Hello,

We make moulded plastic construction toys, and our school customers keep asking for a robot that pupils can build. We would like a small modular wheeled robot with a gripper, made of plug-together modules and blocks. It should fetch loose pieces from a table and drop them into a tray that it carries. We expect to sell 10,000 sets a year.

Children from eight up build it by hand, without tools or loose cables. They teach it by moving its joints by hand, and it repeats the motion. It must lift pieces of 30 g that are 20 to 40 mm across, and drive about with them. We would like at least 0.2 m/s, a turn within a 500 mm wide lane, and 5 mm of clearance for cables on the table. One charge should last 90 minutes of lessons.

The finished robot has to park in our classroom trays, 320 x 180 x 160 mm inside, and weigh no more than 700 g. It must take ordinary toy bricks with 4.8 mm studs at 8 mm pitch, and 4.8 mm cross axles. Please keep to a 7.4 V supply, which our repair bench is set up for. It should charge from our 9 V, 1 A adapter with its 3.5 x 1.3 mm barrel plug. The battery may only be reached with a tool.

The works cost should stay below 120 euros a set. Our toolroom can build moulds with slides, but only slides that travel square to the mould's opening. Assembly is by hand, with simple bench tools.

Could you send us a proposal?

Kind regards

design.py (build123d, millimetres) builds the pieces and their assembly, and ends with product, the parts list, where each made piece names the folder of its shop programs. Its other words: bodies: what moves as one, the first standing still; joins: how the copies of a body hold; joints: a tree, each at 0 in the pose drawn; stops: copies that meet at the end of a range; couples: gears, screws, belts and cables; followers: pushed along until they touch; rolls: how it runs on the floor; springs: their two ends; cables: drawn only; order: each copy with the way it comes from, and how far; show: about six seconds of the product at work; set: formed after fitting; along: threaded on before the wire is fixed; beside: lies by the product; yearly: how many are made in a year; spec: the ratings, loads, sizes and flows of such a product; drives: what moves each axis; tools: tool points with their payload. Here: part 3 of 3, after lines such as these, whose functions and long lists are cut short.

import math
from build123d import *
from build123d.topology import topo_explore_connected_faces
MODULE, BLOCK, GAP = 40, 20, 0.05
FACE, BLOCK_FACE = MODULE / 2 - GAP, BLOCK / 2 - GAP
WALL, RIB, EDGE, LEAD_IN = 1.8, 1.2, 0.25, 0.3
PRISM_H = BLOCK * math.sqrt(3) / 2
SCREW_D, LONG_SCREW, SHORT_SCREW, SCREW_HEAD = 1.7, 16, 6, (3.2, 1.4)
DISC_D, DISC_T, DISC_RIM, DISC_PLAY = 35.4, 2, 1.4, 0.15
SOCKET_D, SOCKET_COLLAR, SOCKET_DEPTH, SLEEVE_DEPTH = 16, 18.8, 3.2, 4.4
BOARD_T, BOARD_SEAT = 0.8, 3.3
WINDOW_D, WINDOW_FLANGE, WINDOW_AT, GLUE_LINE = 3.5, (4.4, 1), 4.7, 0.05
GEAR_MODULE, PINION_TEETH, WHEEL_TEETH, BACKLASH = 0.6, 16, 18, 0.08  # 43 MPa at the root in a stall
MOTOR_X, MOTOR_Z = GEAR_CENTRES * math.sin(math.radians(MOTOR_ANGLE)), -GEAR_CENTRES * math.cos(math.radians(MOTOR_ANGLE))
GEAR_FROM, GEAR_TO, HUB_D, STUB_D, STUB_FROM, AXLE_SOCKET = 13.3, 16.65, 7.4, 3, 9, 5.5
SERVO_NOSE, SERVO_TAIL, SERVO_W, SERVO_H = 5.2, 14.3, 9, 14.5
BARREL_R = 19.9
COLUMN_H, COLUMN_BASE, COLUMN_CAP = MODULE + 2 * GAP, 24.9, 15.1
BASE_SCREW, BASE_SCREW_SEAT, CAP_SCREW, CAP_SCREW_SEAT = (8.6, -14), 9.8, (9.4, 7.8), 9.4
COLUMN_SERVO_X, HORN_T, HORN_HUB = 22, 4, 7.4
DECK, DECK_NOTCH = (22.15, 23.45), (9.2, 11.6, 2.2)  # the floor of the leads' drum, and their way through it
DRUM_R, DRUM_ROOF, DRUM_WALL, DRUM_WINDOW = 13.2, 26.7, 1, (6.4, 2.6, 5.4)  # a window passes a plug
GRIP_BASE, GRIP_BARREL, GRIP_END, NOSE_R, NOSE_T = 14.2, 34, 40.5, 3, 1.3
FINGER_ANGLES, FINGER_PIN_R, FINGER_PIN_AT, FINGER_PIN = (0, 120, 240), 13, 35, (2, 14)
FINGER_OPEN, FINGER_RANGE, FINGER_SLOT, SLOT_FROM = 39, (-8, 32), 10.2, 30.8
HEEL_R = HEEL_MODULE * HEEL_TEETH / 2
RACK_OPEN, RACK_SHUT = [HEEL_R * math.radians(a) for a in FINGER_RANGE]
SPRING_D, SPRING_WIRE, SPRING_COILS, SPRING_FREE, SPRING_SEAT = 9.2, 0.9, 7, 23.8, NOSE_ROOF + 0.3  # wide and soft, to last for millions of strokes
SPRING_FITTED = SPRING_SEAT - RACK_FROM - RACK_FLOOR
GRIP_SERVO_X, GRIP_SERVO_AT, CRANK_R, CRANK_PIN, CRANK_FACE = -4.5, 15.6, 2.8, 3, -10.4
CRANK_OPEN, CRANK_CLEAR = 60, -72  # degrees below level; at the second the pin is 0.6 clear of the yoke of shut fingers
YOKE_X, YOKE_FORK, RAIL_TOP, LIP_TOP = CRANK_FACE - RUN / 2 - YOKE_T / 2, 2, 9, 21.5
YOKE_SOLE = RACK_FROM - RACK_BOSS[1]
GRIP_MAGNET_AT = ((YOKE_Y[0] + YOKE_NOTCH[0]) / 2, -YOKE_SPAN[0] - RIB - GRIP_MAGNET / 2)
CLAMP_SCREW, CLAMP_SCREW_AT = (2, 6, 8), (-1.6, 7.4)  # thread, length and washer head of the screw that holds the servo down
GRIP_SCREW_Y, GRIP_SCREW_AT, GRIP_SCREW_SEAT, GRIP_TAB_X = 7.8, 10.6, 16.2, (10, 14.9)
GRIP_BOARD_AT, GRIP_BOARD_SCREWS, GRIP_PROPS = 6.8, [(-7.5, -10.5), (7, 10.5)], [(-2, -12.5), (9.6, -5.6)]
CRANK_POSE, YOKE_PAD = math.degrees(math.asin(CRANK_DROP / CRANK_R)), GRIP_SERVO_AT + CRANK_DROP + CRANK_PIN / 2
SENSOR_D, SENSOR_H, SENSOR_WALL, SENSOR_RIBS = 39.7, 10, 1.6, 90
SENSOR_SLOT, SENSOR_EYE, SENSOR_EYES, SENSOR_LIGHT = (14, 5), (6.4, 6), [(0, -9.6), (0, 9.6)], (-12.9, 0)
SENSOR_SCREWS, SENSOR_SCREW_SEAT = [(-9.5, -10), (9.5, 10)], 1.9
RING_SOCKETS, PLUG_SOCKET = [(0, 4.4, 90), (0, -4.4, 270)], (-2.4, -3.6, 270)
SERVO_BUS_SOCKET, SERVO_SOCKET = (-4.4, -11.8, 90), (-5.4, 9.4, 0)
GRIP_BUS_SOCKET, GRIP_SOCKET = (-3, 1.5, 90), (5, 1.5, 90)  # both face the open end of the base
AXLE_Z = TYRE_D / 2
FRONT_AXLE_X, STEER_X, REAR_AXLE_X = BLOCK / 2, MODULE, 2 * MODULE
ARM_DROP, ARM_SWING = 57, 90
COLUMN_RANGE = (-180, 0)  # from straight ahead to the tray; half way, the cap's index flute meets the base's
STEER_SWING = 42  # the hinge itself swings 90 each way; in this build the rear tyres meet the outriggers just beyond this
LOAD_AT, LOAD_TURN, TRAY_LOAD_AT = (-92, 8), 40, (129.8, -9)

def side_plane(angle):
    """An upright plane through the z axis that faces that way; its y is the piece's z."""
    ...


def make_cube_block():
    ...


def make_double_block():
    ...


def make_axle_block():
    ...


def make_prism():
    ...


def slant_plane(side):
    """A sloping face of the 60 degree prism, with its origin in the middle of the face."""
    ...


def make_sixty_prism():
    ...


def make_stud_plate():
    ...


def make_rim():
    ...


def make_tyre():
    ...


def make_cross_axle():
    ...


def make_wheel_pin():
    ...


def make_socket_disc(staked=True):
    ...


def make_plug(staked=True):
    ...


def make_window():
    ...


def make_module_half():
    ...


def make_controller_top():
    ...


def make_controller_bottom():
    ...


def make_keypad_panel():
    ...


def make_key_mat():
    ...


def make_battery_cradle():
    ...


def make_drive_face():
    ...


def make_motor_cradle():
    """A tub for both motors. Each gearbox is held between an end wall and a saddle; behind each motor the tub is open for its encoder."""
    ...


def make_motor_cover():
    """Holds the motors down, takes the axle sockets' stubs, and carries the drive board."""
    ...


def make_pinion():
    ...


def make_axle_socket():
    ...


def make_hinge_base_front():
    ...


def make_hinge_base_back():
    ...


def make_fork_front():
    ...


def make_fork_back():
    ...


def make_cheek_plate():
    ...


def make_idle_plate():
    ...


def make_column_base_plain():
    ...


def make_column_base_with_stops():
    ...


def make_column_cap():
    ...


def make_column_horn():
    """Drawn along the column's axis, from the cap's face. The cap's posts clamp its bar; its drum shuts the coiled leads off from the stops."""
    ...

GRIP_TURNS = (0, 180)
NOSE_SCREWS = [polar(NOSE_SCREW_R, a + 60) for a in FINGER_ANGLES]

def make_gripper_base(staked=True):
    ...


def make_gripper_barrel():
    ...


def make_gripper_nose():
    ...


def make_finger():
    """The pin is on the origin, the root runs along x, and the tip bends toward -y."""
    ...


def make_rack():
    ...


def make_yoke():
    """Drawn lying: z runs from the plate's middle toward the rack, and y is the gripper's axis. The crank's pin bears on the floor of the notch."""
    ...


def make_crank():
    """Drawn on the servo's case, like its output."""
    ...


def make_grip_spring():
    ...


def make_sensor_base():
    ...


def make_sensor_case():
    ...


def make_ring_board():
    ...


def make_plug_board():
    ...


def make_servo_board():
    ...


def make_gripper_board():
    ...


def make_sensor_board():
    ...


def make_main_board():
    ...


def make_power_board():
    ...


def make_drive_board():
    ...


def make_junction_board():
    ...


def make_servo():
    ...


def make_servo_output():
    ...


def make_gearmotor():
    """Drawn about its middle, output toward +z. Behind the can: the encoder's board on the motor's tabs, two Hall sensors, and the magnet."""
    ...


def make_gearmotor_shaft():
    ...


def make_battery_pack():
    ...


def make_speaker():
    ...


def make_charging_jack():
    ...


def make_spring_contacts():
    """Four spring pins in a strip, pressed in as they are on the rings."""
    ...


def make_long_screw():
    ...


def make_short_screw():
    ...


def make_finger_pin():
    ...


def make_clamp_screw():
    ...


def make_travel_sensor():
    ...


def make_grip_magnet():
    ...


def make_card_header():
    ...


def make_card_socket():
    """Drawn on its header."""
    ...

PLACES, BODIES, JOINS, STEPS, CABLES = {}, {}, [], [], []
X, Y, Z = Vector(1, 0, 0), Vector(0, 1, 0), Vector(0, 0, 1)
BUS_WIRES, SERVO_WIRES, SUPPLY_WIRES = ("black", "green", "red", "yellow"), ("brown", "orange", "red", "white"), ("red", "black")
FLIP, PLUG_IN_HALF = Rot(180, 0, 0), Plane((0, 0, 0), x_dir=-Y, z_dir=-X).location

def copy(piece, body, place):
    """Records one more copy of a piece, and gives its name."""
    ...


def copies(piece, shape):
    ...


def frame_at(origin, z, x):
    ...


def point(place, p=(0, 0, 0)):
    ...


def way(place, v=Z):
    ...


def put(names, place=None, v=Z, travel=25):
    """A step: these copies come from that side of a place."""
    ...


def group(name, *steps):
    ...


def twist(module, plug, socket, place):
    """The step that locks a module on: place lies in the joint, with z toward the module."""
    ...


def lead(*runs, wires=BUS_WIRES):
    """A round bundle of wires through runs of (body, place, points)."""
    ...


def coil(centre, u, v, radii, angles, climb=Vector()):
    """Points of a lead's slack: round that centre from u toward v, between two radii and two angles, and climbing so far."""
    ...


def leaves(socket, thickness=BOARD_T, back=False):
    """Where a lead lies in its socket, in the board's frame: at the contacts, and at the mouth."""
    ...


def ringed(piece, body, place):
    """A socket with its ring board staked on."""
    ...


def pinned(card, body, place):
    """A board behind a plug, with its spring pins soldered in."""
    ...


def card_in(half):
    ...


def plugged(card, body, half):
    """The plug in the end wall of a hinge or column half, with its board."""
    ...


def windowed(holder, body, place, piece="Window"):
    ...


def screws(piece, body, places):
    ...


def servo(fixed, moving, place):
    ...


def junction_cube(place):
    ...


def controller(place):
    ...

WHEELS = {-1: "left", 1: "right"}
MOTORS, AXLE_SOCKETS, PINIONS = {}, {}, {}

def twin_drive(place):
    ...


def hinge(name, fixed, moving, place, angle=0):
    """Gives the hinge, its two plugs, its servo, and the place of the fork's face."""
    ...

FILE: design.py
def column(place):
    cap = place * Pos(COLUMN_H, 0, 0) * Rot(0, 0, 180) * Rot(90, 0, 0)
    half = copy("Column base plain", "chassis", place)
    drive = servo("chassis", "turret", place * frame_at((COLUMN_SERVO_X, 0, 0), X, -Z))
    PLACES["Servo output"][-1] *= Rot(0, 0, -sum(COLUMN_RANGE) / 2)
    horn, caps = copy("Column horn", "turret", cap * frame_at((0, 0, 0), X, Y)), [copy("Column cap", "turret", at) for at in (cap, cap * FLIP)]
    JOINS.append([drive[1], horn, "press"])
    (foot, foot_plugged), (head, head_plugged) = plugged("Plug board", "chassis", place), plugged("Servo board", "turret", cap)
    lit = [put(group(name, put(name), windowed(name, "turret", at * Pos(WINDOW_AT, 0, BARREL_R - 0.1))), at, Z) for name, at in zip(caps, (cap, cap * FLIP))]
    steps = [put(half), put(foot_plugged, place, -Z, 32), put(drive, place, -Z), put(copy("Column base with stops", "chassis", place * FLIP), place, -Z),
             *screws("Long screw", "chassis", [at * Pos(*BASE_SCREW, BASE_SCREW_SEAT) for at in (place, place * FLIP)]),
             put(horn, place, X, 10), lit[0], put(head_plugged, cap, -Z, 32), lit[1],
             *screws("Long screw", "turret", [at * Pos(*CAP_SCREW, CAP_SCREW_SEAT) for at in (cap, cap * FLIP)])]
    # Each lead lies in the drum like a clock spring, on a level of its own: 74 long, a turn and a half here and two turns at the far end of the range
    notch, window = sum(DECK_NOTCH[:2]) / 2, DRUM_WINDOW[2]
    bus, pulse = [coil(X * x, Y * s, Z * s, (notch - 0.3, window + 0.3), (-25, -515)) for x, s in ((DECK[1] + 0.8, 1), (DRUM_ROOF - 0.8, -1))]
    lead(("chassis", card_in(place), leaves(PLUG_SOCKET)), ("chassis", place, [(5.1, -2.2, -9.6), (5.1, 2, -12), (5.6, 7.4, -9.6), (10, 8.8, -3), (18, notch, 1.2), (DECK[0], notch, 0.9), (DECK[1] + 0.6, notch, -1.2), *bus[:6]]),
         ("turret", place, [*bus[6:], (DRUM_ROOF - 0.2, -window, -0.4), (29.2, -6.6, 1.4), (29.6, -13, 1.6), (32, -15, 0.8), (33.4, -12, 0.8), (33.4, -7, 0.8), (34, -5, -1.8), (35.2, -7, -4.2)]),
         ("turret", card_in(cap), leaves(SERVO_BUS_SOCKET)[::-1]))
    lead(("chassis", place, [(COLUMN_SERVO_X - SERVO_H + 3, -SERVO_W / 2 - 0.3, 0), (10.8, -6.8, 0), (13.6, -9, -0.4), (18, -notch, -1.2), (DECK[1], -notch, -0.8), (DRUM_ROOF - 1.3, -notch, 1.4), *pulse[:6]]),
         ("turret", place, [*pulse[6:], (DRUM_ROOF + 0.5, window, 0.2), (29.4, 7, -1.6), (29.6, 13, -1.6), (32, 15, 0), (33.2, 13, 2.4), (33.8, 10, 1.2), (34.7, 9.4, -1)]),
         ("turret", card_in(cap), leaves(SERVO_SOCKET)[::-1]), wires=SERVO_WIRES)
    return group("column", *steps), foot, head, drive


FINGERS = []


def gripper(place):
    """The spring pushes the rack up and shuts the fingers; the crank pushes the yoke down to open them."""
    at_servo, crank_turn = place * frame_at((GRIP_SERVO_X, 0, -GRIP_SERVO_AT), -X, Y), Rot(0, 0, CRANK_POSE)
    barrel, rack, yoke = copy("Gripper barrel", "arm", place), copy("Rack", "slider", place), copy("Yoke", "slider", place * frame_at((YOKE_X, 0, 0), X, Y))
    drive = servo("arm", "crank", at_servo)
    PLACES["Servo output"][-1] *= crank_turn
    crank = copy("Crank", "crank", at_servo * crank_turn)
    JOINS.append([drive[1], crank, "press"])
    steps = [put(barrel), put(rack, place, -Z, 14)]
    for k, angle in enumerate(FINGER_ANGLES):  # each pin stays in the barrel's cheeks, so nothing is loose when the spring goes in
        root = place * Rot(0, 0, angle)
        pin = root * frame_at((FINGER_PIN_R, 0, -FINGER_PIN_AT), -Y, -Z)
        FINGERS.append((copy("Finger", f"finger {k + 1}", pin * Rot(0, 0, FINGER_OPEN)), pin))
        axle = copy("Finger pin", "arm", pin * Pos(0, 0, -FINGER_PIN[1] / 2))
        JOINS.append([axle, barrel, "press"])
        steps += [put(FINGERS[-1][0], root, X, 16), put(axle, pin, Z, 16)]
    steps += [put(copy("Grip spring", "arm", place * Pos(0, 0, -SPRING_SEAT)), place, -Z, 14), put(copy("Gripper nose", "arm", place), place, -Z, 50),
              *screws("Short screw", "arm", [place * Pos(x, y, DISC_T - GRIP_BARREL) for x, y in NOSE_SCREWS])]
    at_magnet = place * frame_at((YOKE_X, 0, 0), X, Y) * Pos(*GRIP_MAGNET_AT, 0)
    magnet = copy("Grip magnet", "slider", at_magnet)
    JOINS.append([magnet, yoke, "glue"])
    steps += [put(group(yoke, put(yoke), put(magnet, at_magnet, Z, 8)), place, Z, 24), *screws("Short screw", "slider", [place * Pos(0, 0, YOKE_FORK - YOKE_SOLE)]),
              put(group("crank servo", put(drive), put(crank, at_servo, Z, 8)), place, Z, 16),
              *screws("Clamp screw", "arm", [place * Pos(*CLAMP_SCREW_AT, SERVO_W / 2 - GRIP_SERVO_AT)])]
    socket, made = ringed("Gripper base", "arm", place)
    card = place * Pos(0, 0, -GRIP_BOARD_AT - BOARD_T)
    name, travel_sensor = copy("Gripper board", "arm", card), copy("Travel sensor", "arm", card * Pos(YOKE_X, GRIP_MAGNET_AT[0], BOARD_T))
    JOINS.append([name, travel_sensor, "solder"])
    window = windowed(socket, "arm", place * side_plane(0).location * Pos(0, -WINDOW_AT, BARREL_R - 0.2))
    made += [{"put": window["put"], "path": [way(place, X * -2.4), way(place, Z * -14)]}, put(group(name, put(name), put(travel_sensor, card, Z, 8)), place, -Z, 12),
             *screws("Short screw", "arm", [card * Pos(x, y, 0) * FLIP for x, y in GRIP_BOARD_SCREWS])]
    steps += [put(group(socket, *made), place, Z, 12), *screws("Short screw", "arm", [place * side_plane(a).location * Pos(GRIP_SCREW_Y, -GRIP_SCREW_AT, GRIP_SCREW_SEAT) for a in GRIP_TURNS])]
    # The bus lead is plugged onto the ring board first, and comes round the gripper board through its notch. The servo's lead reaches with the base lying beside the barrel
    lead(("arm", place * Pos(0, 0, -SOCKET_DEPTH - BOARD_T), leaves(RING_SOCKETS[0], back=True)),
         ("arm", place, [(0, 11.6, -5.4), (0, 15, -6.4), (-0.6, 15.4, -9), (-4.6, 14.4, -10.6), (-7, 10.6, -9.2), (-4, 6.6, -8.4)]), ("arm", card, leaves(GRIP_BUS_SOCKET, back=True)[::-1]))
    lead(("arm", card, leaves(GRIP_SOCKET, back=True)), ("arm", place, [(5.4, 6.4, -9.2), *coil(Vector(5, 11.8, -11.4), X, Y, (3, 3), (-40, 610), Z * -11.6), (6.4, 7.2, -21), (7, SERVO_NOSE + 0.6, -GRIP_SERVO_AT - 2.4)]), wires=SERVO_WIRES)
    return group("gripper", *steps), socket, drive, at_servo


def sensor(name, body, socket, place):
    """A sensor disc on a socket; place lies in the joint, with z into the socket."""
    case, base = copy("Sensor case", body, place), copy("Sensor base", body, place)
    steps = [put(case), windowed(case, body, place * Pos(*SENSOR_LIGHT, WALL - SENSOR_WALL - SENSOR_H - 0.2) * FLIP * Pos(0, 0, 0.2)), put(pinned("Sensor board", body, place)[1], place, Z, 12), put(base, place, Z, 12),
             *screws("Short screw", body, [place * Pos(x, y, -SENSOR_SCREW_SEAT) for x, y in SENSOR_SCREWS])]
    return twist(group(name, *steps), base, socket, place * FLIP)


def block(piece, body, centre, peg, x, *holders):
    """A block pushed onto its holders: peg is the way its peg points, x that of a prism's hole face or a double block's length."""
    place = frame_at(Vector(centre) + Z * AXLE_Z, -peg, x)
    name = copy(piece, body, place)
    JOINS.extend([name, holder, "press"] for holder in holders)
    MAIN.append(put(name, place, Z, 8))
    return name


def sixty(piece, body, place, holder=None):
    name = copy(piece, body, place)
    if holder:
        JOINS.append([name, holder, "press"])
    return name, put(name, place, Z, 8)


def on_slant(place, side):
    """The place of a 60 degree prism pushed onto that sloping face of another."""
    return place * slant_plane(side).offset(GAP).location * Rot(0, 0, -90)


def load(name, body, place, sides):
    """Three 60 degree prisms joined into half a hexagon."""
    names, steps = [None], []
    for side in (*sides, 0):
        prism, step = sixty("Load prism", body, place, names[-1])
        names.append(prism)
        steps.append(step if steps else put(prism))
        place = on_slant(place, side) if side else None
    return names[1:], group(name, *steps)


def wheel(body, axle, place):
    rim, tyre = copy("Rim", body, place), copy("Tyre", body, place)
    JOINS.extend([[axle, rim, "press"], [tyre, rim, "press"]])
    MAIN.append(put(group(rim, put(rim), put(tyre, place, Z, 20)), place, Z, 14))
    return tyre


def outrigger(s, socket):
    """The blocks beside the junction cube, with a front wheel and a prong."""
    b, out, body = BLOCK, Y * s, "chassis"
    inner, outer = s * 1.5 * b, s * 2.5 * b
    doubles = [block("Double block", body, (x, inner, 0), -out, Z, socket) for x in (-b / 2, b / 2)]
    low, high = [block("Red cube", body, (-b / 2, outer, z), -out, X, doubles[0]) for z in (-b / 2, b / 2)]
    carrier = block("Axle block", body, (FRONT_AXLE_X, outer, 0), -out, Z, doubles[1])
    hub = frame_at((FRONT_AXLE_X, outer + s * BLOCK_FACE, AXLE_Z), out, X * -s)
    pin = copy("Wheel pin", f"{WHEELS[s]} front wheel", hub)
    MAIN[-1]["put"] = [group(carrier, put(carrier), put(pin, hub, -Z, 30))]
    block("Red prism", body, (-1.5 * b, outer, b / 2), X, out, high)
    for z in (-b / 2, b / 2):
        block("Black prism", body, (1.5 * b, outer, z), -X, out, carrier)
    place, holder = frame_at((-b, outer, AXLE_Z - b / 2), -X, out), low
    for side in (1, -1, 1, 0):
        holder, step = sixty("Prong prism", body, place, holder)
        MAIN.append(step)
        place = on_slant(place, side) if side else None
    block("Red prism", body, (-1.5 * b - 2 * PRISM_H, outer + s * b, -b / 2), X, -out, holder)
    block("Black prism", body, (-1.5 * b, inner, -b / 2), X, -Z, doubles[0])
    block("Stud plate", body, (0, s * MODULE, b - GAP), -Z, X, *doubles, high, carrier)
    return wheel(f"{WHEELS[s]} front wheel", pin, hub)


def slope(piece, body, x, y, z, holder):
    """A prism that hangs on the holder's back and another that stands on it: together they slope up and back."""
    under = block(piece, body, (x, y, z), -X, Z, holder)
    block(piece, body, (x, y, z + BLOCK), -Z, X, under)
    over = MAIN.pop()
    MAIN[-1]["put"] = [group(under, put(under), over)]


def tail(s, socket):
    x, y, z = 1.5 * BLOCK, s * BLOCK / 2, 2 * MODULE
    low, high = [block("White cube", "turret", (x, y, z + dz), -X, Z, socket) for dz in (-BLOCK / 2, BLOCK / 2)]
    block("White prism", "turret", (x + BLOCK, y, z + BLOCK / 2), -X, Z, high)
    slope("White prism", "turret", x + BLOCK, y, z - BLOCK / 2, low)


def tray(s, socket):
    b, out, body = BLOCK, Y * s, "rear chassis"
    x, wall = REAR_AXLE_X + 2.5 * b, s * 1.5 * b
    first = block("Black cube", body, (x - b, s * b / 2, -b / 2), -X, Y, socket)
    floor = block("Black cube", body, (x, s * b / 2, -b / 2), -X, Y, first)
    slope("Black prism", body, x + b, s * b / 2, -b / 2, floor)
    middle = block("White cube", body, (x, wall, b / 2), -Z, X, block("Black prism", body, (x, wall, -b / 2), -out, Z, floor))
    row = [block("White prism", body, (x - b, wall, b / 2), X, Z, middle), middle, block("White prism", body, (x + b, wall, b / 2), -X, Z, middle)]
    for k, holder in enumerate(row):
        block("Red prism", body, (x + (k - 1) * b, wall, 1.5 * b), -Z, out, holder)
    return floor


def rear_wheel(s):
    body, hub = f"{WHEELS[s]} rear wheel", frame_at((REAR_AXLE_X, s * FACE, AXLE_Z), Y * s, X * -s)
    axle = copy("Cross axle", body, hub * Rot(0, -90, 0))
    JOINS.append([axle, AXLE_SOCKETS[s], "press"])
    MAIN.append(put(axle, hub, Z, 8))
    return wheel(body, axle, hub)


def facing(half):
    """The joint in the plug face of a hinge or column half, with z into that half."""
    return half * frame_at((0, 0, 0), X, Y)


HEAD_Z = AXLE_Z + 2 * MODULE
STEER_AT = frame_at((FACE, 0, AXLE_Z), Z, X)
COLUMN_AT = frame_at((0, 0, AXLE_Z + FACE), -X, Z)
ARM_AT = frame_at((-FACE, 0, HEAD_Z), -Y, -X)

JUNCTION, junction_faces = junction_cube(frame_at((0, 0, AXLE_Z), -X, Y))
STEERING, steer_plug, steer_fork_plug, STEER_SERVO, steer_fork = hinge("steering hinge", "chassis", "rear chassis", STEER_AT)
DRIVE, drive_faces = twin_drive(Pos(REAR_AXLE_X, 0, AXLE_Z))
COLUMN, column_foot, column_head, COLUMN_SERVO = column(COLUMN_AT)
CONTROLLER, controller_faces = controller(Pos(0, 0, HEAD_Z))
ARM, arm_plug, arm_fork_plug, ARM_SERVO, arm_fork = hinge("arm hinge", "turret", "arm", ARM_AT, ARM_DROP)
GRIPPER_AT = arm_fork * frame_at((0, 0, 0), X, Y)
GRIPPER, gripper_socket, GRIP_SERVO, GRIP_SERVO_PLACE = gripper(GRIPPER_AT)


def junction_face(v):
    """The junction cube's socket that looks that way."""
    return next(name for name in junction_faces.values() if Vector(way(PLACES["Socket disc"][int(name.rpartition("-")[2]) - 1])).dot(v) > 0.9)

MAIN = [
    put(JUNCTION),
    twist(STEERING, steer_plug, junction_face(X), facing(STEER_AT)),
    twist(DRIVE, steer_fork_plug, drive_faces[180], facing(steer_fork) * FLIP),
    twist(COLUMN, column_foot, junction_face(Z), facing(COLUMN_AT)),
    twist(CONTROLLER, column_head, controller_faces["down"], Pos(0, 0, HEAD_Z - FACE)),
    twist(ARM, arm_plug, controller_faces[180], facing(ARM_AT)),
    twist(GRIPPER, arm_fork_plug, gripper_socket, GRIPPER_AT * FLIP),
    sensor("top sensor", "turret", controller_faces["up"], frame_at((0, 0, HEAD_Z + FACE), -Z, X)),
    sensor("front sensor", "chassis", junction_face(-X), frame_at((-FACE, 0, AXLE_Z), X, -Z)),
]
FRONT_TYRES = {s: outrigger(s, junction_face(Y * s)) for s in WHEELS}
TRAY_FLOOR = {s: tray(s, drive_faces[0]) for s in WHEELS}
REAR_TYRES = {s: rear_wheel(s) for s in WHEELS}
for s in WHEELS:
    tail(s, controller_faces[0])

# Each load stands on a short side; its place is the middle of that side.
LOAD, load_group = load("load", "chassis", Pos(*LOAD_AT, 0) * Rot(0, 0, LOAD_TURN) * Pos(BLOCK / 4 - BLOCK / 2, 0, 1.5 * PRISM_H - GAP) * Rot(0, -120, 0), (-1, -1))
TRAY_LOAD, tray_group = load("tray load", "rear chassis", Pos(*TRAY_LOAD_AT, AXLE_Z - 2 * GAP) * Rot(0, 0, -90) * Pos(BLOCK / 4, 0, PRISM_H / 2) * Rot(0, -120, 0), (1, 1))
JOINS.append([TRAY_LOAD[0], TRAY_FLOOR[-1], "rests"])
MAIN += [put(tray_group, Pos(), Z, 45), put(load_group, Pos(), -X, 60)]

if __name__ == "__main__":
    socket_disc = make_socket_disc()
    window = make_window()
    axle_socket = make_axle_socket()
    cube_block = make_cube_block()
    prism = make_prism()
    sixty_prism = make_sixty_prism()
    assembly = Compound(children=[
        *copies("Module half", make_module_half()),  # Module half
        *copies("Controller top", make_controller_top()),  # Controller top
        *copies("Controller bottom", make_controller_bottom()),  # Controller bottom
        *copies("Socket disc", socket_disc),  # Socket disc
        *copies("Red socket disc", socket_disc),  # Red socket disc
        *copies("Plug", make_plug()),  # Plug
        *copies("Window", window),  # Window
        *copies("Status light", window),  # Status light
        *copies("Keypad panel", make_keypad_panel()),  # Keypad panel
        *copies("Key mat", make_key_mat()),  # Key mat
        *copies("Battery cradle", make_battery_cradle()),  # Battery cradle
        *copies("Drive face", make_drive_face()),  # Drive face
        *copies("Motor cradle", make_motor_cradle()),  # Motor cradle
        *copies("Motor cover", make_motor_cover()),  # Motor cover
        *copies("Pinion", make_pinion()),  # Pinion
        *copies("Red axle socket", axle_socket),  # Red axle socket
        *copies("Blue axle socket", axle_socket),  # Blue axle socket
        *copies("Hinge base front", make_hinge_base_front()),  # Hinge base front
        *copies("Hinge base back", make_hinge_base_back()),  # Hinge base back
        *copies("Fork front", make_fork_front()),  # Fork front
        *copies("Fork back", make_fork_back()),  # Fork back
        *copies("Cheek plate", make_cheek_plate()),  # Cheek plate
        *copies("Idle plate", make_idle_plate()),  # Idle plate
        *copies("Column base plain", make_column_base_plain()),  # Column base plain
        *copies("Column base with stops", make_column_base_with_stops()),  # Column base with stops
        *copies("Column cap", make_column_cap()),  # Column cap
        *copies("Column horn", make_column_horn()),  # Column horn
        *copies("Gripper base", make_gripper_base()),  # Gripper base
        *copies("Gripper barrel", make_gripper_barrel()),  # Gripper barrel
        *copies("Gripper nose", make_gripper_nose()),  # Gripper nose
        *copies("Finger", make_finger()),  # Finger
        *copies("Rack", make_rack()),  # Rack
        *copies("Yoke", make_yoke()),  # Yoke
        *copies("Crank", make_crank()),  # Crank
        *copies("Grip spring", make_grip_spring()),  # Grip spring
        *copies("Sensor case", make_sensor_case()),  # Sensor case
        *copies("Sensor base", make_sensor_base()),  # Sensor base
        *copies("Rim", make_rim()),  # Rim
        *copies("Tyre", make_tyre()),  # Tyre
        *copies("Cross axle", make_cross_axle()),  # Cross axle
        *copies("Wheel pin", make_wheel_pin()),  # Wheel pin
        *copies("Red cube", cube_block),  # Red cube
        *copies("White cube", cube_block),  # White cube
        *copies("Black cube", cube_block),  # Black cube
        *copies("Double block", make_double_block()),  # Double block
        *copies("Axle block", make_axle_block()),  # Axle block
        *copies("Red prism", prism),  # Red prism
        *copies("White prism", prism),  # White prism
        *copies("Black prism", prism),  # Black prism
        *copies("Prong prism", sixty_prism),  # Prong prism
        *copies("Load prism", sixty_prism),  # Load prism
        *copies("Stud plate", make_stud_plate()),  # Stud plate
        *copies("Ring board", make_ring_board()),  # Ring board
        *copies("Plug board", make_plug_board()),  # Plug board
        *copies("Servo board", make_servo_board()),  # Servo board
        *copies("Gripper board", make_gripper_board()),  # Gripper board
        *copies("Sensor board", make_sensor_board()),  # Sensor board
        *copies("Main board", make_main_board()),  # Main board
        *copies("Power board", make_power_board()),  # Power board
        *copies("Drive board", make_drive_board()),  # Drive board
        *copies("Junction board", make_junction_board()),  # Junction board
        *copies("Servo", make_servo()),  # Servo
        *copies("Servo output", make_servo_output()),  # Servo output
        *copies("Gearmotor", make_gearmotor()),  # Gearmotor
        *copies("Gearmotor shaft", make_gearmotor_shaft()),  # Gearmotor shaft
        *copies("Battery pack", make_battery_pack()),  # Battery pack
        *copies("Speaker", make_speaker()),  # Speaker
        *copies("Charging jack", make_charging_jack()),  # Charging jack
        *copies("Spring contacts", make_spring_contacts()),  # Spring contacts
        *copies("Card header", make_card_header()),  # Card header
        *copies("Card socket", make_card_socket()),  # Card socket
        *copies("Travel sensor", make_travel_sensor()),  # Travel sensor
        *copies("Grip magnet", make_grip_magnet()),  # Grip magnet
        *copies("Long screw", make_long_screw()),  # Long screw
        *copies("Short screw", make_short_screw()),  # Short screw
        *copies("Finger pin", make_finger_pin()),  # Finger pin
        *copies("Clamp screw", make_clamp_screw()),  # Clamp screw
    ])

WHITE, RED, BLACK, GREY = "#f2f2f0 plastic", "#d3321f plastic", "#1b1b1c plastic", "#c4c4c4 plastic"
BLUE, GREEN, SMOKED, POM = "#1f78c8 plastic", "#1d6b35 plastic", "#2a2a2c plastic", "acetal (POM)"
SERVO_NAME = "micro servo 7.4 V 2 W, 20 x 9 x 19, metal gears 250:1, slip clutch, feedback wire, 0.2 Nm stall"
MOTOR_NAME = "N20 gear motor 6 V 1 W, 150:1, 150 rpm, 0.128 Nm and 0.67 A stalled, two-channel Hall feedback, shaft cut to 4.5"
SERVO_RATING = {"rated": 0.1, "peak": 0.2, "speed": 150}
GEAR_RATIO = WHEEL_TEETH / PINION_TEETH
GRIP_OPEN, GRIP_SHUT = CRANK_POSE - CRANK_OPEN, CRANK_POSE - CRANK_CLEAR


def made(folder, material, finish):
    return {"folder": folder, "material": material, "finish": finish}


def turning(name, on, moves, at, axis, limits=None):
    return {"name": name, "type": "hinge", "on": on, "moves": moves, "at": list(at), "axis": list(axis)} | ({"range": list(limits)} if limits else {})


product = {
    "name": "Modular loader with gripper",
    "yearly": 10000,
    "pieces": {
        "Module half": made("module_half", "ABS", WHITE),
        "Controller top": made("controller_top", "ABS", RED),
        "Controller bottom": made("controller_bottom", "ABS", RED),
        "Socket disc": made("socket_disc", "ABS", WHITE) | {"set": True},
        "Red socket disc": made("socket_disc", "ABS", RED) | {"set": True},
        "Plug": made("plug", POM, WHITE) | {"set": True},
        "Window": made("window", "PC", SMOKED),
        "Status light": made("window", "PC", WHITE),
        "Keypad panel": made("keypad_panel", "ABS", GREY),
        "Key mat": made("key_mat", "silicone", WHITE),
        "Battery cradle": made("battery_cradle", "ABS", BLACK),
        "Drive face": made("drive_face", "ABS", WHITE),
        "Motor cradle": made("motor_cradle", "ABS", BLACK),
        "Motor cover": made("motor_cover", "ABS", BLACK),
        "Pinion": made("pinion", "stainless steel 304", "stainless steel"),
        "Red axle socket": made("axle_socket", "PA6-GF30", RED),
        "Blue axle socket": made("axle_socket", "PA6-GF30", BLUE),
        "Hinge base front": made("hinge_base_front", "ABS", WHITE),
        "Hinge base back": made("hinge_base_back", "ABS", WHITE),
        "Fork front": made("fork_front", "ABS", WHITE),
        "Fork back": made("fork_back", "ABS", WHITE),
        "Cheek plate": made("cheek_plate", POM, WHITE),
        "Idle plate": made("idle_plate", POM, WHITE),
        "Column base plain": made("column_base_plain", "ABS", WHITE),
        "Column base with stops": made("column_base_with_stops", "ABS", WHITE),
        "Column cap": made("column_cap", "ABS", WHITE),
        "Column horn": made("column_horn", "PA6-GF30", BLACK),
        "Gripper base": made("gripper_base", "ABS", WHITE) | {"set": True},
        "Gripper barrel": made("gripper_barrel", "ABS", WHITE),
        "Gripper nose": made("gripper_nose", "ABS", WHITE),
        "Finger": made("finger", "ABS", RED),
        "Rack": made("rack", POM, WHITE),
        "Yoke": made("yoke", "PA6-GF30", BLACK),
        "Crank": made("crank", POM, WHITE),
        "Grip spring": made("grip_spring", "spring steel", "spring steel"),
        "Sensor case": made("sensor_case", "ABS", BLACK),
        "Sensor base": made("sensor_base", POM, BLACK),
        "Rim": made("rim", "ABS", WHITE),
        "Tyre": made("tyre", "TPE", "black rubber"),
        "Cross axle": made("cross_axle", POM, BLACK),
        "Wheel pin": made("wheel_pin", POM, GREY),
        "Red cube": made("cube_block", "ABS", RED),
        "White cube": made("cube_block", "ABS", WHITE),
        "Black cube": made("cube_block", "ABS", BLACK),
        "Double block": made("double_block", "ABS", RED),
        "Axle block": made("axle_block", "ABS", RED),
        "Red prism": made("prism", "ABS", RED),
        "White prism": made("prism", "ABS", WHITE),
        "Black prism": made("prism", "ABS", BLACK),
        "Prong prism": made("sixty_prism", "ABS", BLACK),
        "Load prism": made("sixty_prism", "ABS", WHITE),
        "Stud plate": made("stud_plate", "ABS", WHITE),
        "Ring board": made("ring_board", "FR4", BLACK),
        "Plug board": made("plug_board", "FR4", GREEN),
        "Servo board": made("servo_board", "FR4", GREEN),
        "Gripper board": made("gripper_board", "FR4", GREEN),
        "Sensor board": made("sensor_board", "FR4", GREEN),
        "Main board": made("main_board", "FR4", GREEN),
        "Power board": made("power_board", "FR4", GREEN),
        "Drive board": made("drive_board", "FR4", GREEN),
        "Junction board": made("junction_board", "FR4", GREEN),
        "Servo": {"bought": SERVO_NAME, "finish": BLACK, "grams": 7.5},
        "Servo output": {"bought": SERVO_NAME, "finish": "brass", "grams": 0.9},
        "Gearmotor": {"bought": MOTOR_NAME, "finish": "zinc steel", "grams": 10.5},
        "Gearmotor shaft": {"bought": MOTOR_NAME, "finish": "stainless steel", "grams": 0.5},
        "Battery pack": {"bought": "lithium-ion battery pack 2S2P 7.4 V 500 mAh, 5 A peak, with protection circuit and thermistor", "finish": BLUE, "grams": 26},
        "Speaker": {"bought": "micro loudspeaker 10 mm, 32 ohm 0.5 W", "finish": BLACK, "grams": 0.6},
        "Charging jack": {"bought": "DC jack 3.5 x 1.3, 9 V 1 A", "finish": BLACK, "grams": 0.6},
        "Spring contacts": {"bought": "spring pin connector, 4 pins at 2.54, 1.4 stroke, gold plated, 3 A", "finish": "gold", "grams": 0.4},
        "Card header": {"bought": "pin header 2 x 4 at 1.27, surface mount, 1 A", "finish": BLACK, "grams": 0.1},
        "Card socket": {"bought": "socket strip 2 x 4 at 1.27, surface mount, 1 A", "finish": BLACK, "grams": 0.15},
        "Travel sensor": {"bought": "linear Hall sensor, SOT-23, 3.3 V, 21 mT range", "finish": BLACK, "grams": 0.01},
        "Grip magnet": {"bought": "neodymium cube magnet 2 x 2 x 2, N35, nickel plated", "finish": "stainless steel", "grams": 0.06},
        "Long screw": {"bought": f"TAPPING {SCREW_D}x{LONG_SCREW}"},
        "Short screw": {"bought": f"TAPPING {SCREW_D}x{SHORT_SCREW}"},
        "Finger pin": {"bought": "ISO2338 2x14"},
        "Clamp screw": {"bought": "washer-head tapping screw 2 x 6, head 8", "finish": "zinc steel", "grams": 0.45,
                        "threads": [{"male": True, "d": CLAMP_SCREW[0], "pitch": -0.9, "from": [0, 0, 0], "to": [0, 0, -CLAMP_SCREW[1]]}]},
    },
    "bodies": {"chassis": BODIES["chassis"]} | BODIES,
    # "press" on blocks, plates and axles is the friction of a cross peg, which a hand pulls apart; on a tyre it is its stretch
    # "weld" is ultrasonic, on the end discs' tabs; their energy directors melt away and aren't drawn
    "joins": JOINS,
    "joints": [
        turning("steering", "chassis", "rear chassis", (STEER_X, 0, AXLE_Z), Z, (-STEER_SWING, STEER_SWING)),
        turning("column", "chassis", "turret", (0, 0, AXLE_Z + FACE + COLUMN_BASE), Z, COLUMN_RANGE),
        turning("arm", "turret", "arm", (-MODULE, 0, HEAD_Z), Y, (ARM_DROP - ARM_SWING, ARM_DROP + ARM_SWING)),  # straight ahead, the front sensor takes the lowest 9 degrees
        turning("grip", "arm", "crank", point(GRIP_SERVO_PLACE), way(GRIP_SERVO_PLACE, -Z), (GRIP_OPEN, GRIP_SHUT)),
        {"name": "slider", "type": "slide", "on": "arm", "moves": "slider", "at": point(GRIPPER_AT, (0, 0, -FINGER_PIN_AT)), "axis": way(GRIPPER_AT), "range": [RACK_OPEN, RACK_SHUT]},
        *[turning(f"finger {k + 1}", "arm", f"finger {k + 1}", point(pin), way(pin, -Z), FINGER_RANGE) for k, (_, pin) in enumerate(FINGERS)],
        *[turning(f"{side} front wheel", "chassis", f"{side} front wheel", (FRONT_AXLE_X, s * 2.7 * BLOCK, AXLE_Z), -Y) for s, side in WHEELS.items()],
        *[turning(f"{side} rear wheel", "rear chassis", f"{side} rear wheel", (REAR_AXLE_X, s * GEAR_TO, AXLE_Z), -Y) for s, side in WHEELS.items()],
        *[turning(f"{side} pinion", "rear chassis", f"{side} pinion", (REAR_AXLE_X + s * MOTOR_X, s * GEAR_FROM, AXLE_Z + MOTOR_Z), -Y) for s, side in WHEELS.items()],
    ],
    "stops": [{"joint": "slider", "at": RACK_SHUT, "between": ["Rack-1", "Gripper barrel-1"]}],
    "followers": [{"joint": "slider", "between": ["Yoke-1", "Crank-1"], "toward": 1}],
    "couples": [
        *[{"follows": f"finger {k + 1}", "drive": "slider", "ratio": math.degrees(1 / HEEL_R), "between": [name, "Rack-1"]} for k, (name, _) in enumerate(FINGERS)],
        *[{"follows": f"{side} pinion", "drive": f"{side} rear wheel", "ratio": -GEAR_RATIO, "between": [PINIONS[s], AXLE_SOCKETS[s]]} for s, side in WHEELS.items()],
    ],
    # 24 N open and 16 N shut, which gives about 1 N at each fingertip on a piece of any size; the servo then carries nothing
    "springs": [{"copy": "Grip spring-1", "from": ["arm", point(GRIPPER_AT, (0, 0, -SPRING_SEAT))], "to": ["slider", point(GRIPPER_AT, (0, 0, SPRING_FITTED - SPRING_SEAT))]}],
    "drives": [
        {"joint": "steering", "by": STEER_SERVO} | SERVO_RATING,
        {"joint": "column", "by": COLUMN_SERVO} | SERVO_RATING,
        {"joint": "arm", "by": ARM_SERVO} | SERVO_RATING,
        {"joint": "grip", "by": GRIP_SERVO} | SERVO_RATING,
        *[{"joint": f"{side} rear wheel", "by": MOTORS[s], "rated": 0.04, "peak": 0.14, "speed": 720} for s, side in WHEELS.items()],
    ],
    "tools": [{"on": "Gripper nose-1", "at": point(GRIPPER_AT, (0, 0, -72)), "payload_kg": 0.03}],
    "rolls": {"along": [-1, 0, 0], "wheels": [[f"{side} {end} wheel", tyres[s]] for end, tyres in (("front", FRONT_TYRES), ("rear", REAR_TYRES)) for s, side in WHEELS.items()]},
    "beside": LOAD,
    # Supply rails
    #   9 V, 0.5 A: adapter, through the charging jack and its lead to the switching charger on the power board. The bus stays off while it charges.
    #   7.4 V, 3.5 A with every drive stalled: the pack, through its protection, two contacts a pole of a keyed plug, a 5 A fuse and the main switch on the power board.
    #     Two electronic fuses of 2.5 A feed the bus: one the column, steering and wheels (2.3 A stalled), one the arm and grip (1.2 A). Plugs and wires bear 2.5 A, spring pins 3 A.
    #     At the play key the processor opens both, and so cuts every drive. Plus and minus held together open the main switch without it.
    #   3.3 V, 0.05 A: a regulator on each module's own board, for its controller, light, encoders and sensors.
    # The bus is supply, ground and two data lines: four-core leads inside the modules, spring pins on rings between them. Each module guards its data lines against the supply and static.
    #   Steering, column, arm and grip servos (0.6 A stalled): pulse output and feedback input of their module's board, by a four-core lead.
    #   Two gearmotors (pulsed to 6 V and chopped at 0.67 A, which is 0.54 A from the bus) and their encoders: bridge driver and counter inputs of the drive board, by six-core leads.
    #   Sensors: on their own boards, straight on the spring pins; the grip's travel sensor: analogue input of the gripper board. Keys and light: on the main board. Speaker: its driver on the power board, by a two-core lead.
    "cables": CABLES,
    "order": STEPS + MAIN,
    "show": [
        {"move": {"arm": 45, "grip": GRIP_SHUT}, "seconds": 0.9},
        {"move": {"arm": 100, "column": COLUMN_RANGE[0]}, "seconds": 1.5},
        {"move": {"arm": 55, "grip": GRIP_OPEN}, "seconds": 0.9},
        {"move": {"arm": 110, "column": -70, "grip": 0, "steering": 25}, "seconds": 1.1},
        {"move": {"arm": 60, "column": 0, "steering": 0, "roll": -120}, "seconds": 1.2},
        {"move": {"arm": 0, "roll": 0}, "seconds": 1.2},
    ],
    "spec": {"grams": 580, "volts": 7.4, "run_hours": 1.5},
}
